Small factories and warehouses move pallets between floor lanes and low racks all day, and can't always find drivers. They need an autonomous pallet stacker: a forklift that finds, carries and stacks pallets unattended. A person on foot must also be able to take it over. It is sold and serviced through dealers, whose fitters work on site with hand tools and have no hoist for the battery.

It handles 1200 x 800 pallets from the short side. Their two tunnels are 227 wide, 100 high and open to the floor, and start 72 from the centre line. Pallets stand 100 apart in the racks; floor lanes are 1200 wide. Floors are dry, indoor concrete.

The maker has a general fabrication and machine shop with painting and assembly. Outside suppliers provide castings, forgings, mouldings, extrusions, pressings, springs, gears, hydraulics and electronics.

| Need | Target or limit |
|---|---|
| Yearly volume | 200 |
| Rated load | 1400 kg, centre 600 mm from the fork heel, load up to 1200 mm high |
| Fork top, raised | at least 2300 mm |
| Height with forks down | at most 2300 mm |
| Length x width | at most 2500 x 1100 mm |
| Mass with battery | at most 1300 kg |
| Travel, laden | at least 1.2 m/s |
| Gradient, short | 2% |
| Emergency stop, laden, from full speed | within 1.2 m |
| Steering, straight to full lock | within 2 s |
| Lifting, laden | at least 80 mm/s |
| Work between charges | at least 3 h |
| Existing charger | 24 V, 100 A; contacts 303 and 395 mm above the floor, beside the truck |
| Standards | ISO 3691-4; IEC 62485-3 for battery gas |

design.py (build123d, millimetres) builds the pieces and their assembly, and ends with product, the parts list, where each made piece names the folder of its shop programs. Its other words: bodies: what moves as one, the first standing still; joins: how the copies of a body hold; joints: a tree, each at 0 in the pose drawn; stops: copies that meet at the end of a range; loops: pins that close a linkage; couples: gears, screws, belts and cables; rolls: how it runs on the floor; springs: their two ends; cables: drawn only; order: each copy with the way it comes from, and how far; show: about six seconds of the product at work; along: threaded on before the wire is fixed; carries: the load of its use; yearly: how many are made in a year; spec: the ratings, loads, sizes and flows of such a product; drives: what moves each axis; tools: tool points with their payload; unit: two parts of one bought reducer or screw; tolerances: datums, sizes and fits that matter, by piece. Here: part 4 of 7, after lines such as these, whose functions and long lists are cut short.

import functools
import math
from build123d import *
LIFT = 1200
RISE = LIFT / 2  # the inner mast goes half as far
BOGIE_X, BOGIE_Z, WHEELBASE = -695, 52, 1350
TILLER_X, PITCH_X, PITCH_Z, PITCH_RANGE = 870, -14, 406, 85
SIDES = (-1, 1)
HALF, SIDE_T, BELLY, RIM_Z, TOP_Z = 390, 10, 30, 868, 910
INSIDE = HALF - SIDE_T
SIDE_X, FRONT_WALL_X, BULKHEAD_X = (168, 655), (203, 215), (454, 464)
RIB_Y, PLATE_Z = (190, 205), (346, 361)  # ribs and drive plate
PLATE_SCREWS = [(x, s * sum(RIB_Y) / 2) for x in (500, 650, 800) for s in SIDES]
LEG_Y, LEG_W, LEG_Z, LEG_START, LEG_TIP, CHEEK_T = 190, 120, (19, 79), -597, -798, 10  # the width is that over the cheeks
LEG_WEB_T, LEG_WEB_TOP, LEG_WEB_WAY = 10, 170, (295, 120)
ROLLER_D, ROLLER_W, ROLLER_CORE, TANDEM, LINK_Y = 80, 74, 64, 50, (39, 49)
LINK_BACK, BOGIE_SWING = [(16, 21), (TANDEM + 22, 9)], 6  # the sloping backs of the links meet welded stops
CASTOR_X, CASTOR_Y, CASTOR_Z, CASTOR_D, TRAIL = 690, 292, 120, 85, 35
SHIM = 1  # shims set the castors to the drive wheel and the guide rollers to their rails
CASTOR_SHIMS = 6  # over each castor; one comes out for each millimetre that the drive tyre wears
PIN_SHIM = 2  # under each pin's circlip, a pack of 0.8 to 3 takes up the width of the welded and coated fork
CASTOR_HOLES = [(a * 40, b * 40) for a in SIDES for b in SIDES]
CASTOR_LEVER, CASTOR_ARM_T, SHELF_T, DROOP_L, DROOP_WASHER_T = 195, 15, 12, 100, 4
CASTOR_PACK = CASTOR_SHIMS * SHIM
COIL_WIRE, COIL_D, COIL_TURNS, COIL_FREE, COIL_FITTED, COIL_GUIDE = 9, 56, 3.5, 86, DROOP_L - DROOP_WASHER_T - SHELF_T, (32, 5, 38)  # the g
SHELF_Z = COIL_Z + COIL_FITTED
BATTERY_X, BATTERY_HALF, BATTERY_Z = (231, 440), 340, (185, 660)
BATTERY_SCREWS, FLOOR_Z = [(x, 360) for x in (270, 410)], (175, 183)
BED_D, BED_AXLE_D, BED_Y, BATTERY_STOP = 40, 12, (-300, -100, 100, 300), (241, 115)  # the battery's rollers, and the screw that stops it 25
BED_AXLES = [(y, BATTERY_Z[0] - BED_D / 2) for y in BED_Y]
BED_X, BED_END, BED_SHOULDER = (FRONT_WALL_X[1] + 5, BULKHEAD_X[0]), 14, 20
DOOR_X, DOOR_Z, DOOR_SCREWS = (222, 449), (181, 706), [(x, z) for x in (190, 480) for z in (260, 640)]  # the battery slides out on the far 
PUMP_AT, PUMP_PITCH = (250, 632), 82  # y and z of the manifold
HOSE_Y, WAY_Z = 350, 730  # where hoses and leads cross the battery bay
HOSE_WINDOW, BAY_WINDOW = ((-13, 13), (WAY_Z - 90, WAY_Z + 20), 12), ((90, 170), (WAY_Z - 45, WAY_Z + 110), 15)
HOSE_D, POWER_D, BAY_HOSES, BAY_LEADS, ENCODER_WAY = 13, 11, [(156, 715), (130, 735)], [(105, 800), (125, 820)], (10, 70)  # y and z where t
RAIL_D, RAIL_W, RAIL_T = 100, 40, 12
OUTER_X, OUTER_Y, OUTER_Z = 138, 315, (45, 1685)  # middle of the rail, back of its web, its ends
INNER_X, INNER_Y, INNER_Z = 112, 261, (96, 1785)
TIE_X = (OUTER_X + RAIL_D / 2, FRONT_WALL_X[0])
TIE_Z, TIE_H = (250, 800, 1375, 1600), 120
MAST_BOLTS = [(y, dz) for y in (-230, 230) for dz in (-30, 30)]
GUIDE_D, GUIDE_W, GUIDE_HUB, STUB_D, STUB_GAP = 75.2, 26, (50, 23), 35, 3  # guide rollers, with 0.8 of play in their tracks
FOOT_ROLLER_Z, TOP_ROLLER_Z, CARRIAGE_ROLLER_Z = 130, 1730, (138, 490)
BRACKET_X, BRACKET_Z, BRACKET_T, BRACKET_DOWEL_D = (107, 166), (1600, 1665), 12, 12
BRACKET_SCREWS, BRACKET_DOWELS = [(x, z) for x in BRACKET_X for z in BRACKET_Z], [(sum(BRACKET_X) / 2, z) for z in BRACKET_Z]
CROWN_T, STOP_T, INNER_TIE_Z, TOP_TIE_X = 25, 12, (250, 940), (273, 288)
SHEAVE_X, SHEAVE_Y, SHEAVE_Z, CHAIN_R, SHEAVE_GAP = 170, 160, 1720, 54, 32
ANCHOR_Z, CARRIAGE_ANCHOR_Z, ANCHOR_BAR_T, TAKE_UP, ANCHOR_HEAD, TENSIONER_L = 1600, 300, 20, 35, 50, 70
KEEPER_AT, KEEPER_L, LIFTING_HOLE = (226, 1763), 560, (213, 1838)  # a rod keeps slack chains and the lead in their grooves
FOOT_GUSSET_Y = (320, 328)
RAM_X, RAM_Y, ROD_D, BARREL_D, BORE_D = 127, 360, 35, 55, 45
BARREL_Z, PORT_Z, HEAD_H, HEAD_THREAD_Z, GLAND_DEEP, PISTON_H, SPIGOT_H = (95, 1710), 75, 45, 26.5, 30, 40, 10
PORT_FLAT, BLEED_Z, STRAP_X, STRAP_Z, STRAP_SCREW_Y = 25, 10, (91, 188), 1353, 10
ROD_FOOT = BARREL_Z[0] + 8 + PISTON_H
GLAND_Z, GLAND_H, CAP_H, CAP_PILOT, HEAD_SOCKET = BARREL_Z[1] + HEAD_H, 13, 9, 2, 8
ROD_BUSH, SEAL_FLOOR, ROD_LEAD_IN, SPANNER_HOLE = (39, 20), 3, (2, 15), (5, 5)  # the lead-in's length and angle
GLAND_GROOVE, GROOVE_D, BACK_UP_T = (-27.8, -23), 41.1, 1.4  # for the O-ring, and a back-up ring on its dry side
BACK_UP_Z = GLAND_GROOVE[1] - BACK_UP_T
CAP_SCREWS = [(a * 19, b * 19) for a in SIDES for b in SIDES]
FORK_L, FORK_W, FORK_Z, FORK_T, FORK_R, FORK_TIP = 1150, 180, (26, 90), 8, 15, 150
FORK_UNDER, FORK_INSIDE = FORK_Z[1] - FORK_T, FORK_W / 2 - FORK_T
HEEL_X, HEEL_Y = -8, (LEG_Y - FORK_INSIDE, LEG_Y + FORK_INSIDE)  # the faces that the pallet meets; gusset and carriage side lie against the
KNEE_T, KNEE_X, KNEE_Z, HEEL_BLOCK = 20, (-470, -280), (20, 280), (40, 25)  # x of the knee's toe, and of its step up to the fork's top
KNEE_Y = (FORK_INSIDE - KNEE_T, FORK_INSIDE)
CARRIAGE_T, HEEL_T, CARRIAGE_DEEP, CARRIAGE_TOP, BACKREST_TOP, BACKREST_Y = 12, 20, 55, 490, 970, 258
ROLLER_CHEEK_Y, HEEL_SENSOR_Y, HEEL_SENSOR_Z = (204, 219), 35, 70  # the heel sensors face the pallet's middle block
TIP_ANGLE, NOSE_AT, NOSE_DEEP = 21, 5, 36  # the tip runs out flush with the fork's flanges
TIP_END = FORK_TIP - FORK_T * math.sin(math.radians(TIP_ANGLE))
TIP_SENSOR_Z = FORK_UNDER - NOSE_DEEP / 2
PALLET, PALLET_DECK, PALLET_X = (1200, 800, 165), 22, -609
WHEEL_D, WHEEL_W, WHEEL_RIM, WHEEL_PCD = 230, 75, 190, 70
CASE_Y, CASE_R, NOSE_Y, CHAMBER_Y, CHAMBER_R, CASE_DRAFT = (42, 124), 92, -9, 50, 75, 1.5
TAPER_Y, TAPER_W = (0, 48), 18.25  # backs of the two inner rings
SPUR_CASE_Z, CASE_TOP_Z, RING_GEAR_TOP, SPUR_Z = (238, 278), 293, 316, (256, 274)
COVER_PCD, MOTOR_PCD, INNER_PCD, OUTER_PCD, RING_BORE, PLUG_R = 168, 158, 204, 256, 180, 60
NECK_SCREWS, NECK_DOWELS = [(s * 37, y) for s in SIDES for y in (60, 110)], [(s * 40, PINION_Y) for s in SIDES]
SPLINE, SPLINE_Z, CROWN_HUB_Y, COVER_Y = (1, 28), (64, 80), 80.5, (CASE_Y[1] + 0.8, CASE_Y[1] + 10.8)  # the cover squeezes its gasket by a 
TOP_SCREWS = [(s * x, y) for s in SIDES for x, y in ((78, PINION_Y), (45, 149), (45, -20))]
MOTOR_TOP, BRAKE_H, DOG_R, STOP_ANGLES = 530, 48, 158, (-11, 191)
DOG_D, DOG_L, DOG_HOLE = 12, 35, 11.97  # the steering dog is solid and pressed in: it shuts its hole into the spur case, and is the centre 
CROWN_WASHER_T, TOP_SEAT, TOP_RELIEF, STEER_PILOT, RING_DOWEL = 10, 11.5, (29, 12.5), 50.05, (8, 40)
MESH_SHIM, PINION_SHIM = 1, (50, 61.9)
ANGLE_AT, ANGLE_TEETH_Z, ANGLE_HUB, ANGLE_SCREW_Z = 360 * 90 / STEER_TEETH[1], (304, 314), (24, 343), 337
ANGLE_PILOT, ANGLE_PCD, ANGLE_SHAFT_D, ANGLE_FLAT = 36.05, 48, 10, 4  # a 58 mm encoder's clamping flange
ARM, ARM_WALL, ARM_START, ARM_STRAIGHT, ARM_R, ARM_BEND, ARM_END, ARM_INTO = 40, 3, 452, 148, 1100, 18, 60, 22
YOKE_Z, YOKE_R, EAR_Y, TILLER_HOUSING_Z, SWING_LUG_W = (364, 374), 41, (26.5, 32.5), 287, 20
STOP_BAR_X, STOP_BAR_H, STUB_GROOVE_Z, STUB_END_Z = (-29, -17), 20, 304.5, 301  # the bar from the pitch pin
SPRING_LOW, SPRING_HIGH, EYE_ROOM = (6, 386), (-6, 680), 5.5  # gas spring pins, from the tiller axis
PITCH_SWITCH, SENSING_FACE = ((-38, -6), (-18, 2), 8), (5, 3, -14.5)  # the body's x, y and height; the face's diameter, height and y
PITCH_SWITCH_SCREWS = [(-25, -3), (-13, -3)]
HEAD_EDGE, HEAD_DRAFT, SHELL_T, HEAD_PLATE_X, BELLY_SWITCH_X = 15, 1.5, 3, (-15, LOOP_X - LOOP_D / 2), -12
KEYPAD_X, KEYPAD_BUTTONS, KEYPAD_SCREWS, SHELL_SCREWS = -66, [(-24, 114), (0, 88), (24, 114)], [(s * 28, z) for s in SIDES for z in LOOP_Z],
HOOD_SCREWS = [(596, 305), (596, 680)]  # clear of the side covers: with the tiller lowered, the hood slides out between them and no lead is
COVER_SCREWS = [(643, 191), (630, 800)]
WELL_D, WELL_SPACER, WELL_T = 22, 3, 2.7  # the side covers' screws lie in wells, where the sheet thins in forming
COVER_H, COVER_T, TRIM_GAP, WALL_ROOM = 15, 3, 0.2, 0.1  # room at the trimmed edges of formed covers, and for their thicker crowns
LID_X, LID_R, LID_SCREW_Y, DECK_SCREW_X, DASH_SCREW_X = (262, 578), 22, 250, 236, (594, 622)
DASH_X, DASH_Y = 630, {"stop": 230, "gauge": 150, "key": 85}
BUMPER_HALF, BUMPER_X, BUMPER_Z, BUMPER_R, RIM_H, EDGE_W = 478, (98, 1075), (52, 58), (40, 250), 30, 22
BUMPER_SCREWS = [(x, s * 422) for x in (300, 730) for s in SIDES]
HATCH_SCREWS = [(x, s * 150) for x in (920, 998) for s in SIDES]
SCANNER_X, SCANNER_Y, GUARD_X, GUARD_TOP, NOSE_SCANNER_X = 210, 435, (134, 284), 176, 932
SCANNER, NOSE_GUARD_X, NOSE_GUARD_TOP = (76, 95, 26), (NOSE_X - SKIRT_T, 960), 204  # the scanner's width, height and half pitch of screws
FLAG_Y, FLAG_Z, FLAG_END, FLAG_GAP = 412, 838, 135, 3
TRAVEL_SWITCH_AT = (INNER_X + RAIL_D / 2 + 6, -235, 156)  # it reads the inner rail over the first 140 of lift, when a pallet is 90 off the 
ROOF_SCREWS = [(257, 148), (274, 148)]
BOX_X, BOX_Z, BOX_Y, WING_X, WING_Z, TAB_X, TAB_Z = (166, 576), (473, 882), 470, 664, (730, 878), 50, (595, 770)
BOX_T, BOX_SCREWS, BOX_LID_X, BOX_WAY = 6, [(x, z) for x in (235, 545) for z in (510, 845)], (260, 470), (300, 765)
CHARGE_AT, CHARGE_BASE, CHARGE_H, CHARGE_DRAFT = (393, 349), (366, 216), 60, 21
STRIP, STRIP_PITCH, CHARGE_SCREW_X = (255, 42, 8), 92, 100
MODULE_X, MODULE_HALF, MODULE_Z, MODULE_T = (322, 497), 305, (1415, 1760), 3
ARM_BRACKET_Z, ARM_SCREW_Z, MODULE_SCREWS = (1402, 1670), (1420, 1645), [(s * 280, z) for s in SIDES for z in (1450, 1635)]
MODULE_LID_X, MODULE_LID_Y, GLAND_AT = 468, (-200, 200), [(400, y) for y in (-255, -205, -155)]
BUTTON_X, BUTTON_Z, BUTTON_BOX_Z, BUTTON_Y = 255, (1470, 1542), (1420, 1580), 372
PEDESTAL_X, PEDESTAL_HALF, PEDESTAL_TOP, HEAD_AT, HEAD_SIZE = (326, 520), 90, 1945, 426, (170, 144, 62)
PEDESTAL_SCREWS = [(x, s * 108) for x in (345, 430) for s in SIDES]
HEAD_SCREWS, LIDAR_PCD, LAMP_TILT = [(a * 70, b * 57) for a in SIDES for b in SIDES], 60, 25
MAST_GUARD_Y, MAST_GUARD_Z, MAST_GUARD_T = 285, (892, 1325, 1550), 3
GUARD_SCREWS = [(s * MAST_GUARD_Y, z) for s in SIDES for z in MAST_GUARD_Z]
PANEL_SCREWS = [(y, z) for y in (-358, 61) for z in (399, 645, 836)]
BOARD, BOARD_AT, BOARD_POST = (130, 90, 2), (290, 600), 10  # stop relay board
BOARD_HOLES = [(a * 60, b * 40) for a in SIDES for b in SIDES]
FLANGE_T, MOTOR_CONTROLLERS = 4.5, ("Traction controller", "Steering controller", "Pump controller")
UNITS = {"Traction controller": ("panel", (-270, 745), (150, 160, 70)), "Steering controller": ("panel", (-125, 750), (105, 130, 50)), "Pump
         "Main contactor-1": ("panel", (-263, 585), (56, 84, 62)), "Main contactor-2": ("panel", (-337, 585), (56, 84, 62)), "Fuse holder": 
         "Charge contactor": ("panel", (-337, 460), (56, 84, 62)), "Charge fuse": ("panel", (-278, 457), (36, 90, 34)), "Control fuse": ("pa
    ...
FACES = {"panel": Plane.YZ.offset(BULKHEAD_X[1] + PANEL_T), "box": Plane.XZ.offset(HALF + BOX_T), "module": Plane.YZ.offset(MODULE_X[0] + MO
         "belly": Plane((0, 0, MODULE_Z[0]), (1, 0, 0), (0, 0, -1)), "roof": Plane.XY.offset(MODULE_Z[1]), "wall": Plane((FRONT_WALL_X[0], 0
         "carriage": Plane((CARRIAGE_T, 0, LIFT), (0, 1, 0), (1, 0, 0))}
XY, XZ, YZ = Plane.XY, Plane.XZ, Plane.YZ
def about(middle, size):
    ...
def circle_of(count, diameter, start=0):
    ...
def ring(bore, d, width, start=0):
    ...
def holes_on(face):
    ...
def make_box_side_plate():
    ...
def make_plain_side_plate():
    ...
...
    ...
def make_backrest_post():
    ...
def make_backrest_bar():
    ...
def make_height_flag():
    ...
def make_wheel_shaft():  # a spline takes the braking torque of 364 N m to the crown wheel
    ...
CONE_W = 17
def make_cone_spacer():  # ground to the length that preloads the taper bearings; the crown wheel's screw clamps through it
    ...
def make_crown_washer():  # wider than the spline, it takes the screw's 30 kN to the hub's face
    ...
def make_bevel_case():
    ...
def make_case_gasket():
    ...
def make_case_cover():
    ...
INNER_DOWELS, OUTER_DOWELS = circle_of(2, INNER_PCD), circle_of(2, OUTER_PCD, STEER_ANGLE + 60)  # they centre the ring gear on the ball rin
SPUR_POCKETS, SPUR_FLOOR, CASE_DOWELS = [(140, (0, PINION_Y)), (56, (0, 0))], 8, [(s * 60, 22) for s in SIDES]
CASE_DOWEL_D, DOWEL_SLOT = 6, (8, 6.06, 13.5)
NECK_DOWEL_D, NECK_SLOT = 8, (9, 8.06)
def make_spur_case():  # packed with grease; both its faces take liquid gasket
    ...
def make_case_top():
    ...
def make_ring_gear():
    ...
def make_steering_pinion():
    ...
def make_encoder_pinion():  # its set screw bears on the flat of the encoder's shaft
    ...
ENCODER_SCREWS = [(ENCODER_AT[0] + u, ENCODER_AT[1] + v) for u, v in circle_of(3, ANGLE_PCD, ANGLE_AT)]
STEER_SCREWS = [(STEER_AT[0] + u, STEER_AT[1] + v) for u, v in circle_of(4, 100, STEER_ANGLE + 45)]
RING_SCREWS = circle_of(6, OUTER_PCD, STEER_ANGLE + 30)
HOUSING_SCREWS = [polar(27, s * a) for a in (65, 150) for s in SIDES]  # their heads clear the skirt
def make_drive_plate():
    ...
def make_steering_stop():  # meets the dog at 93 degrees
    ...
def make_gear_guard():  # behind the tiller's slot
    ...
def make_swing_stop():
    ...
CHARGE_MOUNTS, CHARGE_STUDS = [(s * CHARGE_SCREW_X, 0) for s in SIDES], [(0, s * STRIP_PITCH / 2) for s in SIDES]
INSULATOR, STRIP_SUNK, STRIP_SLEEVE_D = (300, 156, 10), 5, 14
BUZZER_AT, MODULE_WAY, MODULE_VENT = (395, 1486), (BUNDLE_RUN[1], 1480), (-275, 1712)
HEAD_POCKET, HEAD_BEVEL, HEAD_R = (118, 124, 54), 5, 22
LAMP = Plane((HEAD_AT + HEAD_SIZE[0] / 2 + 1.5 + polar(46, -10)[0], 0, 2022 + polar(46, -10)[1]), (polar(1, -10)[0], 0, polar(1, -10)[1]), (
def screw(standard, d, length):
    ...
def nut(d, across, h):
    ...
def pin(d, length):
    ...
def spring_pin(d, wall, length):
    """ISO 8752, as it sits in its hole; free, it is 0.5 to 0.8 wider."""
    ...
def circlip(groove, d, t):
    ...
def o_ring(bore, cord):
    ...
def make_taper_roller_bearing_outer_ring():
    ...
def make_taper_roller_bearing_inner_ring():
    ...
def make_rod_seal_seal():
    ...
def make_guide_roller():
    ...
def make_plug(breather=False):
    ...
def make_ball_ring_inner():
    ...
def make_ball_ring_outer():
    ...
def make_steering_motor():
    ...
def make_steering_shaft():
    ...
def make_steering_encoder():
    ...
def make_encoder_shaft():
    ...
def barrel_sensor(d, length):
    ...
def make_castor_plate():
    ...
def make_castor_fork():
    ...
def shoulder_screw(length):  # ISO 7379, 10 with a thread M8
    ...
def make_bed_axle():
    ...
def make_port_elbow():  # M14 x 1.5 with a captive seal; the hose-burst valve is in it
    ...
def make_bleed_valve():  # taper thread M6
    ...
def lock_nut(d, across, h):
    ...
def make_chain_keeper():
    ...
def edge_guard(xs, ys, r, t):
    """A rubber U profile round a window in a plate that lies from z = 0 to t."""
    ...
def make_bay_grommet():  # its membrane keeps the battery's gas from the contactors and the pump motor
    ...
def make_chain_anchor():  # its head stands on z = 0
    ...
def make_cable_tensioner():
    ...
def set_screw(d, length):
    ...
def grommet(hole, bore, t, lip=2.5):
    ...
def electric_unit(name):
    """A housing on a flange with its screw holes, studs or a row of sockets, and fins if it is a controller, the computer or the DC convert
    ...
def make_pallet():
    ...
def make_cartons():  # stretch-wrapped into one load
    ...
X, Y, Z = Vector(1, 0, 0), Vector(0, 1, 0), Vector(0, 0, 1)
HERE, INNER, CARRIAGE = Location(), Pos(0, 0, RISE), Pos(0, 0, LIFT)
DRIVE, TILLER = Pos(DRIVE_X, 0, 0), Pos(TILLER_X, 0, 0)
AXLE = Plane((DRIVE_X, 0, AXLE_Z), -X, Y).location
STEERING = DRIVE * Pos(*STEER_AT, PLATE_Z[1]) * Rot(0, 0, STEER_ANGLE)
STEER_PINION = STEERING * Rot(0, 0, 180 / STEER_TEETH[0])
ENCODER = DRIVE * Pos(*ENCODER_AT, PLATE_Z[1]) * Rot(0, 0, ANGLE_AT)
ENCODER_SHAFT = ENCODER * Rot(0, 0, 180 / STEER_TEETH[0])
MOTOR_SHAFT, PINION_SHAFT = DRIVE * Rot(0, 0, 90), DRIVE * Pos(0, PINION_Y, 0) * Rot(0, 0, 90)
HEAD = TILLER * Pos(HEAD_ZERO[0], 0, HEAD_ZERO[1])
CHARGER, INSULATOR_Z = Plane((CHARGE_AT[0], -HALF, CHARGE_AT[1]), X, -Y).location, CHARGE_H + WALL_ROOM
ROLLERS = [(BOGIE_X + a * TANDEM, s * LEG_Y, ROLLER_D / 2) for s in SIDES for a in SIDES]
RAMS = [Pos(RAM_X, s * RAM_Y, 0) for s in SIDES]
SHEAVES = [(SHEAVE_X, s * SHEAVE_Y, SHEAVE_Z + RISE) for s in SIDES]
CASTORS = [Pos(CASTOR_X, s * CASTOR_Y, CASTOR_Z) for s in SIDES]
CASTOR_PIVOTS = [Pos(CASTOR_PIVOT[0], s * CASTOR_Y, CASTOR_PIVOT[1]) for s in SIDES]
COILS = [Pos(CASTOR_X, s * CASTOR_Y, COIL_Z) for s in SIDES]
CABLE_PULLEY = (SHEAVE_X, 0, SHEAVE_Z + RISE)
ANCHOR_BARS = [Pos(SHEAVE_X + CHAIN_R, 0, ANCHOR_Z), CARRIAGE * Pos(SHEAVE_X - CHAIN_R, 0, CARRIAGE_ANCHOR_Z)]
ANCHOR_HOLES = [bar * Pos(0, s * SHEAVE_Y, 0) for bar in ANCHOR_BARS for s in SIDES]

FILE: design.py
ANCHORS = [hole * Pos(0, 0, ANCHOR_BAR_T + spare) for hole, spare in zip(ANCHOR_HOLES, (0, 0, TAKE_UP, TAKE_UP))]  # the carriage's anchors take up 2 % of chain wear
TIP_X = -FORK_L
DUCTS = [CARRIAGE * Pos(0, s * LEG_Y, TIP_SENSOR_Z) * Rot(90 + 90 * s, 0, 0) for s in SIDES]


def placed(piece, places):
    return [place * piece for place in places]


def aimed(at, way):
    return Plane(at, z_dir=way).location


def flat(z):
    return Pos(0, 0, z)


def across(x):
    return YZ.offset(x).location


def upright(y):
    """For a plate that lies along the truck, from y toward -y."""
    return XZ.offset(-y).location


def both(y0, y1, on=HERE):
    return [on * upright(-y0), on * upright(y1)]


def outward(s, y):
    return Plane((0, s * y, 0), -s * X, s * Y).location


def on_face(place, points, z=0, way=1):
    """Places for screws whose heads bear at z of that place, and look along its z or against it."""
    return [place * Pos(u, v, z) * Rot(90 - 90 * way, 0, 0) for u, v in points]


def facing(s, y, points):
    return [aimed((x, s * y, z), s * Y) for x, z in points]


def unit_place(name):
    face, (u, v), _ = UNITS[name]
    return FACES[face].location * Pos(u, v, 0)


def unit_screws(*faces):
    return [p for face in faces for p in on_face(FACES[face].location, holes_on(face), FLANGE_T)]


FOOT_STUBS = [aimed((OUTER_X, s * INNER_Y, FOOT_ROLLER_Z + RISE), s * Y) for s in SIDES]
CARRIAGE_STUBS = [aimed((INNER_X, s * ROLLER_CHEEK_Y[1], z + LIFT), s * Y) for s in SIDES for z in CARRIAGE_ROLLER_Z]
TOP_STUBS = [aimed((INNER_X, s * OUTER_Y, TOP_ROLLER_Z), -s * Y) for s in SIDES]
BOGIE_PINS = [aimed((BOGIE_X, s * (LEG_Y + LEG_W / 2), BOGIE_Z), s * Y) for s in SIDES]
CASTOR_PINS = [p * aimed((0, -s * LEG_W / 2, 0), -s * Y) for s, p in zip(SIDES, CASTOR_PIVOTS)]
BED = on_face(across(0), BED_AXLES)
LINK_SLOPE = math.degrees(math.atan2(LINK_BACK[0][1] - LINK_BACK[1][1], LINK_BACK[1][0] - LINK_BACK[0][0]))

BOGIE_STOPS = [Pos(BOGIE_X, s * LEG_Y + a * (LEG_W / 2 - CHEEK_T - 5), BOGIE_Z) * Rot(0, 0, 90 - 90 * end) * Rot(0, -BOGIE_SWING, 0) * Pos(LINK_BACK[0][0], 0, LINK_BACK[0][1]) * Rot(0, LINK_SLOPE, 0) * flat(3) * across(0)
               for s in SIDES for a in SIDES for end in SIDES]
GUIDES = [p * flat(STUB_GAP + RAIL_T * (p not in CARRIAGE_STUBS)) for p in FOOT_STUBS + CARRIAGE_STUBS + TOP_STUBS]
STRAPS = [Pos(0, s * OUTER_Y, STRAP_Z) * Rot(90 - 90 * s, 0, 0) for s in SIDES]
LUGS = on_face(CHARGER, CHARGE_STUDS, CHARGE_H - COVER_T, -1)
CASE_NUTS = [p for face in ("module", "belly", "roof") for p in on_face(FACES[face].location, holes_on(face), -MODULE_T, -1)] + on_face(HERE, PEDESTAL_SCREWS, MODULE_Z[1] - MODULE_T, -1)
CASE_NUTS += [p for z, way in zip(MODULE_Z, SIDES) for p in on_face(HERE, [(MODULE_LID_X, y) for y in MODULE_LID_Y], z - MODULE_T * way, -way)]
SHEAVE_PINS = [aimed((x, y - s * (SHEAVE_GAP / 2 + 10), z), -s * Y) for s, (x, y, z) in zip((*SIDES, 1), (*SHEAVES, CABLE_PULLEY))]
PITCH_PIN = aimed((TILLER_X + PITCH_X, -EAR_Y[1], PITCH_Z), -Y)
LOW_PIN, HIGH_PIN = aimed((TILLER_X + SPRING_LOW[0], -EAR_Y[1], SPRING_LOW[1]), -Y), aimed((TILLER_X + SPRING_HIGH[0], -ARM / 2, SPRING_HIGH[1]), -Y)
PIN_ENDS = {d: [p * flat(-fork - PIN_SHIM) for pins, fork in rows for p in pins] for d, rows in {
    8: (([LOW_PIN], 2 * EAR_Y[1]), ([HIGH_PIN], ARM)), 16: ((BOGIE_PINS + CASTOR_PINS, LEG_W), ([PITCH_PIN], 2 * EAR_Y[1])), 25: ((SHEAVE_PINS, SHEAVE_GAP + 20),)}.items()}
ROLLER_ENDS = [aimed(p, s * Y) for p in ROLLERS for s in SIDES]
STOPS = [aimed((BUTTON_X, s * BUTTON_Y, BUTTON_Z[0]), s * Y) for s in SIDES] + [Pos(DASH_X, DASH_Y["stop"], TOP_Z)]
RESETS = [aimed((BUTTON_X, s * BUTTON_Y, BUTTON_Z[1]), s * Y) for s in SIDES]
KEY, BUZZER = Pos(DASH_X, DASH_Y["key"], TOP_Z), aimed((BUZZER_AT[0], -MODULE_HALF, BUZZER_AT[1]), -Y)
GLANDS = [aimed((x, y, MODULE_Z[0]), -Z) for x, y in GLAND_AT]
PANEL_NUTS = [p * flat(-t - 6) for p, t in zip([*STOPS, *RESETS, KEY, BUZZER, *GLANDS], [2, 2, 3, 2, 2, 3] + [MODULE_T] * 4)]
PHOTO_SENSORS = [CARRIAGE * aimed((x, s * y, z), -X) for x, y, z in ((TIP_X + NOSE_AT, LEG_Y, TIP_SENSOR_Z), (0, HEEL_SENSOR_Y, HEEL_SENSOR_Z)) for s in SIDES]
TIP_CHEEKS = [CARRIAGE * Pos(TIP_X + TIP_END, s * LEG_Y + a * FORK_W / 2, FORK_UNDER) * Rot(0, 0, a * TIP_ANGLE) * upright(-a * FORK_T / 2) for s in SIDES for a in SIDES]
SCANNERS = [Pos(SCANNER_X, s * SCANNER_Y, BUMPER_Z[1]) for s in SIDES] + [Pos(NOSE_SCANNER_X, 0, BUMPER_Z[1] + 4) * Rot(0, 0, 90)]
HEIGHT_SWITCH = aimed((FLAG_END + FLAG_GAP, -FLAG_Y, FLAG_Z), -X)
TRAVEL_SWITCH = aimed(TRAVEL_SWITCH_AT, -X)
GAUGE, SOCKETS = Pos(DASH_X, DASH_Y["gauge"], TOP_Z), [aimed((BOX_WAY[0], -HALF - BOX_T, BOX_WAY[1]), -Y), aimed((MODULE_X[0], *MODULE_WAY), -X)]
BOARD_PLACE = FACES["box"].location * Pos(*BOARD_AT, 0)
EDGE_Y = HALF - SIDE_T / 2
LID_FIXINGS = [p for z, way in zip(MODULE_Z, SIDES) for p in on_face(HERE, [(MODULE_LID_X, y) for y in MODULE_LID_Y], z + 2.1 * way, way)]

# Screws: standard, thread, length and places. They are of class 10.9; those of drive unit, rams, mast and tiller, and the pistons, go in with threadlocker.
SCREWS = {
    "Castor screw": ("ISO4762", 8, 25, [p for c in CASTORS for p in on_face(c, CASTOR_HOLES, -6, -1)]),
    "Bumper screw": ("ISO7380", 8, 16, on_face(HERE, BUMPER_SCREWS, BUMPER_Z[1])),
    "Scanner screw": ("ISO4762", 5, 14, on_face(HERE, [(SCANNER_X + a * SCANNER[2], s * SCANNER_Y) for s in SIDES for a in SIDES], BUMPER_Z[0], -1)),
    "Nose scanner screw": ("ISO4762", 5, 12, on_face(HERE, [(NOSE_SCANNER_X, s * SCANNER[2]) for s in SIDES], BUMPER_Z[1], -1)),
    "Hatch screw": ("ISO7380", 5, 10, on_face(HERE, HATCH_SCREWS, BUMPER_Z[1] + 4)),
    "Roof screw": ("ISO7380", 5, 12, [p for s in SIDES for p in facing(s, HALF + 3, ROOF_SCREWS)]),
    "Crown wheel screw": ("ISO4762", 10, 30, [AXLE * flat(CROWN_HUB_Y + CROWN_WASHER_T)]),
    "Case cover screw": ("ISO4762", 6, 20, on_face(AXLE, circle_of(6, COVER_PCD), COVER_Y[1])),
    "Neck screw": ("ISO4762", 8, 20, on_face(DRIVE, NECK_SCREWS, SPUR_CASE_Z[0] + SPUR_FLOOR)),
    "Case top screw": ("ISO10642", 6, 25, on_face(DRIVE, TOP_SCREWS, CASE_TOP_Z)),
    "Wheel screw": ("ISO4762", 10, 25, on_face(AXLE, circle_of(5, WHEEL_PCD), -WHEEL_W / 2, -1)),
    "Pinion screw": ("ISO4762", 6, 16, on_face(MOTOR_SHAFT, [(0, 0)], SPUR_Z[0] - 2.6, -1) + on_face(STEERING, [(0, 0)], CASE_TOP_Z - 0.1 - PLATE_Z[1], -1)),
    "Motor screw": ("ISO4762", 8, 25, on_face(DRIVE, circle_of(4, MOTOR_PCD, 45), CASE_TOP_Z + 12)),
    "Brake screw": ("ISO4762", 6, 60, on_face(DRIVE, circle_of(3, 112), MOTOR_TOP + BRAKE_H)),
    "Encoder screw": ("ISO4762", 4, 30, on_face(DRIVE, circle_of(2, 46, 90), MOTOR_TOP + BRAKE_H + 22)),
    "Inner ring screw": ("ISO4762", 8, 65, on_face(DRIVE, circle_of(8, INNER_PCD, 22.5), RING_GEAR_TOP + 28)),
    "Outer ring screw": ("ISO4762", 10, 35, on_face(DRIVE, RING_SCREWS, PLATE_Z[1])),
    "Steering motor screw": ("ISO4762", 6, 20, on_face(DRIVE, STEER_SCREWS, PLATE_Z[1] + 10)),
    "Steering encoder screw": ("ISO4762", 4, 20, on_face(DRIVE, ENCODER_SCREWS, PLATE_Z[0], -1)),
    "Tiller housing screw": ("ISO4762", 6, 70, on_face(TILLER, HOUSING_SCREWS, TILLER_HOUSING_Z, -1)),
    "Drive plate screw": ("ISO4762", 8, 30, on_face(HERE, PLATE_SCREWS, PLATE_Z[1])),
    "Mast screw": ("ISO4762", 12, 25, on_face(across(FRONT_WALL_X[1]), [(y, z + dz) for y, dz in MAST_BOLTS for z in TIE_Z[:2]])),
    "Roller bracket screw": ("ISO7380", 10, 25, [p for s in SIDES for p in facing(s, OUTER_Y + BRACKET_T, BRACKET_SCREWS)]),
    "Strap screw": ("ISO7380", 6, 12, [p for s in STRAPS for x, way in zip(STRAP_X, SIDES) for p in on_face(s * across(x), [(STRAP_SCREW_Y, 0)], 3 * way, way)]),
    "Ram cap screw": ("ISO4762", 4, 16, [p for r in RAMS for p in on_face(r, CAP_SCREWS, GLAND_Z + GLAND_H + CAP_H)]),
    "Rod screw": ("ISO4762", 12, 45, [r * flat(INNER_Z[1] + CROWN_T + RISE + 2.5) for r in RAMS]),
    "Ram foot screw": ("ISO7380", 10, 20, [p for r in RAMS for p in on_face(r, [(0, 0)], BELLY - 4, -1)]),
    "Carriage stop screw": ("ISO10642", 6, 25, on_face(INNER, [(INNER_X + a * (RAIL_D - RAIL_T) / 2, s * (INNER_Y - 26)) for s in SIDES for a in SIDES], INNER_Z[0] - STOP_T, -1)),
    "Guard screw": ("ISO7380", 5, 12, on_face(across(TIE_X[1] + MAST_GUARD_T), GUARD_SCREWS)),
    "Pump screw": ("ISO4762", 10, 25, on_face(across(BULKHEAD_X[0]), [(PUMP_AT[0] + s * PUMP_PITCH / 2, PUMP_AT[1]) for s in SIDES], 0, -1)),
    "Plate screw": ("ISO4762", 6, 14, on_face(FACES["panel"].location, PANEL_SCREWS)),
    "Controller screw": ("ISO4762", 5, 10, unit_screws("panel")),
    "Box unit screw": ("ISO4762", 5, 10, unit_screws("box")),
    "Module unit screw": ("ISO4762", 5, 10, unit_screws("module", "belly", "roof")),
    "Height encoder screw": ("ISO4762", 5, 12, unit_screws("wall")),
    "Camera screw": ("ISO4762", 5, 12, unit_screws("carriage")),
    "Battery screw": ("ISO4762", 8, 16, on_face(HERE, BATTERY_SCREWS, FLOOR_Z[1] + 8)),
    "Battery stop screw": ("ISO4762", 12, 20, on_face(HERE, [BATTERY_STOP], BATTERY_Z[1])),  # it is taken out once the trolley stands at the door
    "Bed screw": ("ISO4762", 8, 25, on_face(across(BULKHEAD_X[1]), BED_AXLES)),
    "Pitch switch screw": ("ISO4762", 3, 12, on_face(TILLER, PITCH_SWITCH_SCREWS, YOKE_Z[1] + PITCH_SWITCH[2])),
    "Door screw": ("ISO7380", 6, 12, facing(1, HALF + 3, DOOR_SCREWS)),
    "Hood screw": ("ISO7380", 6, 25, [p for s in SIDES for p in facing(s, HALF, HOOD_SCREWS)]),
    "Cover screw": ("ISO7380", 6, 16, [p for s in SIDES for p in facing(s, HALF + WELL_SPACER + WELL_T + 1.6, COVER_SCREWS)]),
    "Deck screw": ("ISO7380", 5, 12, on_face(HERE, [(DECK_SCREW_X, s * EDGE_Y) for s in SIDES], RIM_Z + 3)),
    "Dash screw": ("ISO7380", 5, 12, on_face(HERE, [(x, s * EDGE_Y) for x in DASH_SCREW_X for s in SIDES], TOP_Z)),
    "Lid screw": ("ISO7380", 6, 12, on_face(HERE, [(sum(BULKHEAD_X) / 2, s * LID_SCREW_Y) for s in SIDES], TOP_Z)),
    "Tiller shell screw": ("ISO4762", 5, 10, on_face(HEAD * across(HEAD_PLATE_X[1] + SHELL_T), SHELL_SCREWS)),
    "Keypad screw": ("ISO7045", 5, 35, on_face(HEAD * across(HEAD_PLATE_X[0] - SHELL_T), KEYPAD_SCREWS, 0, -1)),  # class 8.8, tapped into both walls of the handles
    "Box screw": ("ISO4762", 6, 14, facing(-1, HALF + BOX_T, BOX_SCREWS)),
    "Box lid screw": ("ISO7380", 5, 8, [p for z, way in zip(BOX_Z, SIDES) for p in on_face(HERE, [(x, -HALF - 28) for x in BOX_LID_X], z, way)]),
    "Board screw": ("ISO4762", 3, 6, on_face(BOARD_PLACE, BOARD_HOLES, BOARD_POST + BOARD[2])),
    "Charging block screw": ("ISO7380", 8, 80, on_face(CHARGER, CHARGE_MOUNTS, INSULATOR_Z + INSULATOR[2] + 1.6)),
    "Strip screw": ("ISO10642", 8, 30, on_face(CHARGER, CHARGE_STUDS, INSULATOR_Z + INSULATOR[2] - STRIP_SUNK + STRIP[2])),
    "Module bracket screw": ("ISO4762", 8, 20, [p for s in SIDES for p in facing(s, OUTER_Y + 5, [(sum(TIE_X) / 2, z) for z in ARM_SCREW_Z])]),
    "Module screw": ("ISO4762", 6, 14, on_face(across(MODULE_X[0] - 5), MODULE_SCREWS, 0, -1)),
    "Module lid screw": ("ISO7380", 5, 8, LID_FIXINGS[2:]),
    "Pedestal screw": ("ISO7380", 5, 8, on_face(HERE, PEDESTAL_SCREWS, MODULE_Z[1] + 3)),
    "Head screw": ("ISO4762", 5, 12, on_face(Pos(HEAD_AT, 0, 0), HEAD_SCREWS, PEDESTAL_TOP - 3, -1)),
    "Lidar screw": ("ISO4762", 5, 16, on_face(Pos(HEAD_AT, 0, 0), circle_of(4, LIDAR_PCD, 45), PEDESTAL_TOP + HEAD_POCKET[2], -1)),
    "Lamp bracket screw": ("ISO7380", 6, 12, on_face(across(HEAD_AT + HEAD_SIZE[0] / 2 + 3), [(s * 14, PEDESTAL_TOP + 30) for s in SIDES])),
    "Lamp screw": ("ISO7380", 8, 12, [LAMP.location * flat(1.5)]),
}


def screws(name):
    return placed(screw(*SCREWS[name][:3]), SCREWS[name][3])


def unit(name):
    return unit_place(name) * electric_unit(name)


if __name__ == "__main__":
    assembly = Compound(children=[
        upright(-INSIDE) * make_box_side_plate(),  # Box side plate
        upright(HALF) * make_plain_side_plate(),  # Plain side plate
        across(FRONT_WALL_X[0]) * make_front_wall(),  # Front wall
        across(BULKHEAD_X[0]) * make_bulkhead(),  # Bulkhead
        HERE * make_battery_floor(),  # Battery floor
        *placed(make_bed_axle(), BED),  # Bed axle
        *placed(ring(BED_AXLE_D + 0.1, BED_D, BED_X[1] - BED_X[0] - 2 * BED_END, BED_X[0] + BED_END), BED),  # Bed roller
        *placed(shoulder_screw(BED_SHOULDER), on_face(across(BED_X[0]), BED_AXLES, 0, -1)),  # Bed shoulder screw
        across(FRONT_WALL_X[1]) * Pos(*ENCODER_WAY, 0) * grommet(16, 8, FRONT_WALL_X[1] - FRONT_WALL_X[0]),  # Wall grommet
        upright(HALF + 3) * make_battery_door(),  # Battery door
        *placed(edge_guard(*HOSE_WINDOW, FRONT_WALL_X[1] - FRONT_WALL_X[0]), [Pos(0, s * HOSE_Y, 0) * across(FRONT_WALL_X[0]) for s in SIDES]),  # Hose grommet
        across(BULKHEAD_X[0]) * make_bay_grommet(),  # Bay grommet
        HERE * make_nose_skirt(),  # Nose skirt
        *placed(make_drive_rib(), both(*RIB_Y)),  # Drive rib
        *placed(make_castor_shelf(), [Pos(CASTOR_X, s * CASTOR_Y, SHELF_Z + SHELF_T * (s < 0)) * Rot(90 - 90 * s, 0, 0) for s in SIDES]),  # Castor shelf
        *placed(make_castor_lug(), [p for c in CASTOR_PIVOTS for p in both(LEG_W / 2 - CHEEK_T, LEG_W / 2, c)]),  # Castor lug
        *placed(make_castor_arm(), [c * flat(CASTOR_PACK) for c in CASTORS]),  # Castor arm
        *placed(make_castor_ear(), [p for c in CASTOR_PIVOTS for p in both(*LINK_Y, c)]),  # Castor ear
        *placed(make_spring_guide(), COILS + [c * flat(COIL_FITTED - COIL_GUIDE[2]) for c in COILS]),  # Spring guide
        *placed(make_castor_spring(), COILS),  # Castor spring
        *placed(shoulder_screw(DROOP_L), COILS),  # Droop screw
        *placed(ring(10.5, 28, DROOP_WASHER_T), [c * flat(COIL_FITTED + SHELF_T) for c in COILS]),  # Droop washer
        *placed(make_castor_shim(), [c * flat(k * SHIM) for c in CASTORS for k in range(CASTOR_SHIMS)]),  # Castor shim
        *placed(make_mast_foot(), [flat(OUTER_Z[0]) * Rot(180, 0, 0), flat(BELLY)]),  # Mast foot
        *placed(make_foot_gusset(), both(*FOOT_GUSSET_Y)),  # Foot gusset
        *placed(make_bumper_lug(), [Pos(x, y, BUMPER_Z[0] - 10) * Rot(0, 0, 180 * (y < 0)) for x, y in BUMPER_SCREWS]),  # Bumper lug
        *placed(make_leg(), [Pos(0, s * LEG_Y, sum(LEG_Z) / 2) for s in SIDES]),  # Leg
        *placed(make_leg_cheek(), [p for s in SIDES for p in both(LEG_W / 2 - CHEEK_T, LEG_W / 2, Pos(0, s * LEG_Y, 0))]),  # Leg cheek
        *placed(make_leg_web(), both(*about(LEG_Y, LEG_WEB_T))),  # Leg web
        *placed(make_leg_nose(), [Pos(0, s * LEG_Y, 0) * across(LEG_TIP + 1) for s in SIDES]),  # Leg nose
        *placed(make_bogie_pin(), BOGIE_PINS + CASTOR_PINS),  # Bogie pin
        *placed(ring(16.1, 22, PIN_SHIM), PIN_ENDS[16]),  # Pin shim 16
        *placed(circlip(15.2, 20.5, 1), [p * flat(-1.25) for p in PIN_ENDS[16]]),  # Circlip 16
        *placed(make_bogie_stop(), BOGIE_STOPS),  # Bogie stop
        *placed(make_bogie_link(), [p for s in SIDES for p in both(*LINK_Y, Pos(BOGIE_X, s * LEG_Y, BOGIE_Z))]),  # Bogie link
        *placed(ring(16, 18, 10), [p for pivot in [Pos(BOGIE_X, s * LEG_Y, BOGIE_Z) for s in SIDES] + CASTOR_PIVOTS for p in both(*LINK_Y, pivot)]),  # Bogie bush
        *placed(make_roller_axle(), [aimed(p, Y) for p in ROLLERS]),  # Roller axle
        *placed(ring(20, 28.6, 14), [p * flat(ROLLER_W / 2 - 14) for p in ROLLER_ENDS]),  # Roller bearing inner
        *placed(ring(28.7, 47, 14), [p * flat(ROLLER_W / 2 - 14) for p in ROLLER_ENDS]),  # Roller bearing outer
        *placed(ring(20.1, 28, 2), [p * flat(ROLLER_W / 2) for p in ROLLER_ENDS]),  # Roller shim
        *placed(make_roller_core(), [aimed(p, Y) for p in ROLLERS]),  # Roller core
        *placed(make_roller_tyre(), [aimed(p, Y) for p in ROLLERS]),  # Roller tyre
        *placed(make_castor_plate(), CASTORS),  # Castor plate
        *placed(make_castor_fork(), CASTORS),  # Castor fork
        *placed(tyre(12.1, CASTOR_D, 49.6, 5), [c * aimed((TRAIL, 0, CASTOR_D / 2 - CASTOR_Z), Y) for c in CASTORS]),  # Castor wheel
        Pos(OUTER_X, -OUTER_Y, 0) * make_outer_rail_near(),  # Outer rail near
        Pos(OUTER_X, OUTER_Y, 0) * Rot(0, 0, 180) * make_outer_rail_far(),  # Outer rail far
        *placed(make_lower_tie(), [flat(z) * across(TIE_X[0]) for z in TIE_Z[:2]]),  # Lower tie
        *placed(make_upper_tie(), [flat(z) * across(TIE_X[0]) for z in TIE_Z[2:]]),  # Upper tie
        flat(ANCHOR_Z) * make_anchor_bar(),  # Anchor bar
        flat(MAST_GUARD_Z[0]) * across(TIE_X[0]) * make_guard_bar(),  # Guard bar
        *placed(make_ram_saddle(), STRAPS),  # Ram saddle
        *placed(make_ram_strap(), STRAPS),  # Ram strap
        *placed(make_roller_bracket(), both(OUTER_Y, OUTER_Y + BRACKET_T)),  # Roller bracket
        *placed(spring_pin(BRACKET_DOWEL_D, 2.5, RAIL_T + BRACKET_T), [p for s in SIDES for p in facing(s, OUTER_Y - RAIL_T, BRACKET_DOWELS)]),  # Bracket dowel
        *placed(make_top_roller_stub(), TOP_STUBS + FOOT_STUBS),  # Top roller stub
        *placed(make_roller_stub(), CARRIAGE_STUBS),  # Roller stub
        *placed(ring(STUB_D + 0.1, 45, SHIM, -SHIM), GUIDES),  # Guide shim
        *placed(make_guide_roller(), GUIDES),  # Guide roller
        *placed(ring(STUB_D, *GUIDE_HUB), GUIDES),  # Guide roller inner
        *placed(make_thrust_pad(), [p * flat(GUIDE_HUB[1]) for p in GUIDES]),  # Thrust pad
        across(TIE_X[1]) * make_mast_guard(),  # Mast guard
        INNER * Pos(INNER_X, -INNER_Y, 0) * make_inner_rail_near(),  # Inner rail near
        INNER * Pos(INNER_X, INNER_Y, 0) * Rot(0, 0, 180) * make_inner_rail_far(),  # Inner rail far
        *placed(make_track_rail(), [INNER * Pos(INNER_X, s * INNER_Y, 0) * Rot(0, 0, 90 - 90 * s) for s in SIDES]),  # Track rail
        *placed(make_inner_tie(), [INNER * flat(z) * across(INNER_X + RAIL_D / 2) for z in INNER_TIE_Z]),  # Inner tie
        INNER * flat(INNER_Z[1]) * make_mast_crown(),  # Mast crown
        *placed(make_top_cheek(), both(INNER_Y - RAIL_T, INNER_Y, INNER)),  # Top cheek
        INNER * across(TOP_TIE_X[0]) * make_top_tie(),  # Top tie
        *placed(make_sheave_cheek(), [p for y in (-SHEAVE_Y, SHEAVE_Y, 0) for p in both(SHEAVE_GAP / 2, SHEAVE_GAP / 2 + 10, INNER * Pos(0, y, 0))]),  # Sheave cheek
        *placed(make_sheave(), [aimed(p, Y) for p in SHEAVES]),  # Sheave
        *placed(ring(38.1, 62, 24, -12), [aimed(p, Y) for p in SHEAVES]),  # Sheave bearing outer
        *placed(ring(25, 38, 31.6, -15.8), [aimed(p, Y) for p in SHEAVES]),  # Sheave bearing inner
        *placed(make_sheave_pin(), SHEAVE_PINS),  # Sheave pin
        aimed(CABLE_PULLEY, Y) * make_cable_pulley(),  # Cable pulley
        INNER * aimed((KEEPER_AT[0], KEEPER_L / 2, KEEPER_AT[1]), Y) * make_chain_keeper(),  # Chain keeper
        *placed(lock_nut(10, 16, 11.4), [INNER * p for s in SIDES for p in facing(s, INNER_Y, [KEEPER_AT])]),  # Keeper nut

        *placed(make_cable_tensioner(), ANCHOR_BARS),  # Cable tensioner
        *placed(ring(25.1, 35, PIN_SHIM), PIN_ENDS[25]),  # Pin shim 25
        *placed(circlip(23.9, 30.5, 1.2), [p * flat(-1.45) for p in PIN_ENDS[25]] + [TILLER * flat(STUB_GROOVE_Z - 1.25)]),  # Circlip 25
        *placed(make_carriage_stop(), [INNER * Pos(INNER_X, s * (INNER_Y - 26), INNER_Z[0]) * Rot(180, 0, 0) for s in SIDES]),  # Carriage stop
        *placed(make_chain_anchor(), ANCHORS),  # Chain anchor
        *placed(nut(16, 24, 14.8), [p * flat(-14.8) for p in ANCHOR_HOLES]),  # Anchor nut
        *placed(nut(16, 24, 8), [p * flat(-22.8) for p in ANCHOR_HOLES] + [p * flat(ANCHOR_BAR_T) for p in ANCHOR_HOLES[2:]]),  # Anchor lock nut
        *placed(make_ram_base(), [r * flat(OUTER_Z[0]) for r in RAMS]),  # Ram base
        *placed(make_ram_barrel(), [r * flat(BARREL_Z[0]) for r in RAMS]),  # Ram barrel
        *placed(make_ram_head(), [r * flat(BARREL_Z[1]) for r in RAMS]),  # Ram head
        *placed(make_bleed_valve(), [r * Pos(-31, 0, BARREL_Z[1] + BLEED_Z) * Rot(0, 0, 180) for r in RAMS]),  # Bleed valve
        *placed(make_ram_gland(), [r * flat(GLAND_Z) for r in RAMS]),  # Ram gland
        *placed(ring(ROD_D + 0.08, *ROD_BUSH), [r * flat(GLAND_Z + SEAL_FLOOR - ROD_BUSH[1]) for r in RAMS]),  # Rod bush
        *placed(make_rod_seal_seal(), [r * flat(GLAND_Z + GLAND_H - CAP_PILOT) * Rot(180, 0, 0) for r in RAMS]),  # Rod seal
        *placed(make_ram_cap(), [r * flat(GLAND_Z + GLAND_H) for r in RAMS]),  # Ram cap
        *placed(ring(ROD_D, 43, 7), [r * flat(GLAND_Z + GLAND_H + CAP_H - 5) for r in RAMS]),  # Rod wiper
        *placed(o_ring(41, 2.5), [r * flat(GLAND_Z + (GLAND_GROOVE[0] + BACK_UP_Z) / 2) for r in RAMS]),  # Gland O-ring
        *placed(ring(GROOVE_D, BORE_D, BACK_UP_T), [r * flat(GLAND_Z + BACK_UP_Z) for r in RAMS]),  # Back-up ring
        *placed(make_ram_rod(), [r * flat(ROD_FOOT + RISE) for r in RAMS]),  # Ram rod
        *placed(make_ram_piston(), [r * flat(ROD_FOOT + RISE) for r in RAMS]),  # Ram piston
        *placed(make_ram_stop_tube(), [r * flat(ROD_FOOT + RISE) for r in RAMS]),  # Ram stop tube
        *placed(make_port_elbow(), [r * Pos(PORT_FLAT, 0, PORT_Z) for r in RAMS]),  # Port elbow
        *placed(ring(10.5, 28, 4), [r * flat(BELLY - 4) for r in RAMS]),  # Ram foot washer
        *placed(ring(13, 24, 2.5), [r * flat(INNER_Z[1] + CROWN_T + RISE) for r in RAMS]),  # Rod washer
        AXLE * flat(CROWN_HUB_Y) * make_crown_washer(),  # Crown washer
        *placed(make_fork(), [CARRIAGE * Pos(0, s * LEG_Y, 0) for s in SIDES]),  # Fork
        *placed(make_fork_bar(), [p for s in SIDES for p in both(*KNEE_Y, CARRIAGE * Pos(0, s * LEG_Y, 0))]),  # Fork bar
        *placed(make_heel_block(), [CARRIAGE * Pos(CARRIAGE_T + HEEL_BLOCK[0] / 2, 0, FORK_Z[1] + HEEL_BLOCK[1] / 2) * upright(s * LEG_Y) for s in SIDES]),  # Heel block
        *placed(make_fork_duct(), DUCTS),  # Fork duct
        *placed(make_fork_tip(), [CARRIAGE * Pos(TIP_X, s * LEG_Y, FORK_UNDER) for s in SIDES]),  # Fork tip
        *placed(make_fork_tip_cheek(), TIP_CHEEKS),  # Fork tip cheek
        *placed(make_fork_nose(), [CARRIAGE * Pos(0, s * LEG_Y, FORK_UNDER) * across(TIP_X + NOSE_AT) for s in SIDES]),  # Fork nose
        CARRIAGE * across(0) * make_carriage_plate(),  # Carriage plate
        *placed(make_carriage_side(), both(HEEL_Y[1], HEEL_Y[1] + HEEL_T, CARRIAGE)),  # Carriage side
        *placed(make_carriage_gusset(), both(HEEL_Y[0] - HEEL_T, HEEL_Y[0], CARRIAGE)),  # Carriage gusset
        *placed(make_carriage_cheek(), both(*ROLLER_CHEEK_Y, CARRIAGE)),  # Carriage cheek
        CARRIAGE * flat(CARRIAGE_TOP - CARRIAGE_T) * make_carriage_top_bar(),  # Carriage top bar
        CARRIAGE * flat(CARRIAGE_ANCHOR_Z) * make_carriage_anchor_bar(),  # Carriage anchor bar
        *placed(make_backrest_post(), [CARRIAGE * Pos(CARRIAGE_T + 20, s * BACKREST_Y, 0) for s in SIDES]),  # Backrest post
        *placed(make_backrest_bar(), [CARRIAGE * flat(z) * across(CARRIAGE_T - 6) for z in (610, 750, BACKREST_TOP - 25)]),  # Backrest bar
        CARRIAGE * flat(FLAG_Z) * make_height_flag(),  # Height flag
        *placed(barrel_sensor(18, 34), PHOTO_SENSORS),  # Photo sensor
        *placed(nut(18, 24, 4), [p * flat(-t - 4) for p, t in zip(PHOTO_SENSORS, (10, 10, CARRIAGE_T, CARRIAGE_T))] + on_face(across(FRONT_WALL_X[1]), [TRAVEL_SWITCH_AT[1:]])),  # Sensor nut
        unit("Pallet camera"),  # Pallet camera
        CARRIAGE * Pos(PALLET_X, 0, FORK_Z[1] + PALLET_DECK - PALLET[2]) * make_pallet(),  # Pallet
        CARRIAGE * Pos(PALLET_X + 74, 0, FORK_Z[1] + PALLET_DECK) * make_cartons(),  # Cartons
        DRIVE * flat(PLATE_Z[0]) * make_drive_plate(),  # Drive plate
        *placed(make_steering_stop(), [DRIVE * Rot(0, 0, a) * Pos(DOG_R, 0, PLATE_Z[0]) for a in STOP_ANGLES]),  # Steering stop
        across(823) * make_gear_guard(),  # Gear guard
        *placed(make_swing_stop(), [TILLER * Pos(-20 - SWING_LUG_W / 2, s * (YOKE_R + 6), PLATE_Z[1] + 6) * across(0) for s in SIDES]),  # Swing stop
        DRIVE * flat(RING_GEAR_TOP) * make_ball_ring_outer(),  # Ball ring outer
        DRIVE * flat(RING_GEAR_TOP) * make_ball_ring_inner(),  # Ball ring inner
        DRIVE * flat(CASE_TOP_Z) * make_ring_gear(),  # Ring gear
        *placed(spring_pin(RING_DOWEL[0], 1.5, RING_DOWEL[1]), on_face(DRIVE, INNER_DOWELS, CASE_TOP_Z - 8) + on_face(DRIVE, OUTER_DOWELS, PLATE_Z[1] - RING_DOWEL[1])),  # Ring dowel
        STEERING * make_steering_motor(),  # Steering motor
        STEER_PINION * make_steering_shaft(),  # Steering shaft
        STEER_PINION * flat(CASE_TOP_Z + 1.5 - PLATE_Z[1]) * make_steering_pinion(),  # Steering pinion
        ENCODER * make_steering_encoder(),  # Steering encoder
        ENCODER_SHAFT * make_encoder_shaft(),  # Encoder shaft
        ENCODER_SHAFT * flat(ANGLE_TEETH_Z[0] - PLATE_Z[1]) * make_encoder_pinion(),  # Encoder pinion
        ENCODER_SHAFT * aimed((ANGLE_FLAT + 8, 0, ANGLE_SCREW_Z - PLATE_Z[1]), X) * set_screw(5, 8),  # Pinion set screw
        DRIVE * aimed((0, DOG_R, RING_GEAR_TOP - 1), -Z) * barrel_sensor(12, 55),  # Centre switch
        HEIGHT_SWITCH * barrel_sensor(12, 55),  # Height switch
        TRAVEL_SWITCH * barrel_sensor(18, 70),  # Travel switch
        *placed(nut(12, 18, 6), [DRIVE * Pos(0, DOG_R, PLATE_Z[1])] + [aimed((x, -FLAG_Y, FLAG_Z), way) for x, way in ((BOX_X[0], -X), (BOX_X[0] + 2, X))]),  # Switch nut
        DRIVE * Pos(0, DOG_R, SPUR_CASE_Z[1]) * pin(DOG_D, DOG_L),  # Steering dog
        DRIVE * flat(SPUR_CASE_Z[1]) * make_case_top(),  # Case top
        DRIVE * flat(SPUR_CASE_Z[0]) * make_spur_case(),  # Spur case
        *placed(pin(CASE_DOWEL_D, 24), on_face(DRIVE, CASE_DOWELS, SPUR_CASE_Z[1] - 12)),  # Case dowel
        *placed(pin(NECK_DOWEL_D, 16), on_face(DRIVE, NECK_DOWELS, SPUR_CASE_Z[0] - 8)),  # Neck dowel
        AXLE * make_bevel_case(),  # Bevel case
        AXLE * flat(CASE_Y[1]) * make_case_gasket(),  # Case gasket
        AXLE * flat(COVER_Y[0]) * make_case_cover(),  # Case cover
        AXLE * Pos(0, -PLUG_R, COVER_Y[1]) * make_plug(),  # Oil plug
        AXLE * Pos(0, PLUG_R, COVER_Y[1]) * make_plug(breather=True),  # Breather plug
        *placed(make_taper_roller_bearing_outer_ring(), [AXLE * flat(TAPER_Y[0] + TAPER_W) * Rot(180, 0, 0), AXLE * flat(TAPER_Y[1] - TAPER_W)]),  # Taper cup
        *placed(make_taper_roller_bearing_inner_ring(), [AXLE * flat(TAPER_Y[0] + TAPER_W) * Rot(180, 0, 0), AXLE * flat(TAPER_Y[1] - TAPER_W)]),  # Taper cone
        AXLE * flat(NOSE_Y) * ring(45, 72, 8),  # Shaft seal
        AXLE * make_wheel_shaft(),  # Wheel shaft
        AXLE * flat(TAPER_Y[0] + CONE_W) * make_cone_spacer(),  # Cone spacer
        AXLE * flat(TAPER_Y[1]) * ring(35.1, 45, MESH_SHIM),  # Crown shim
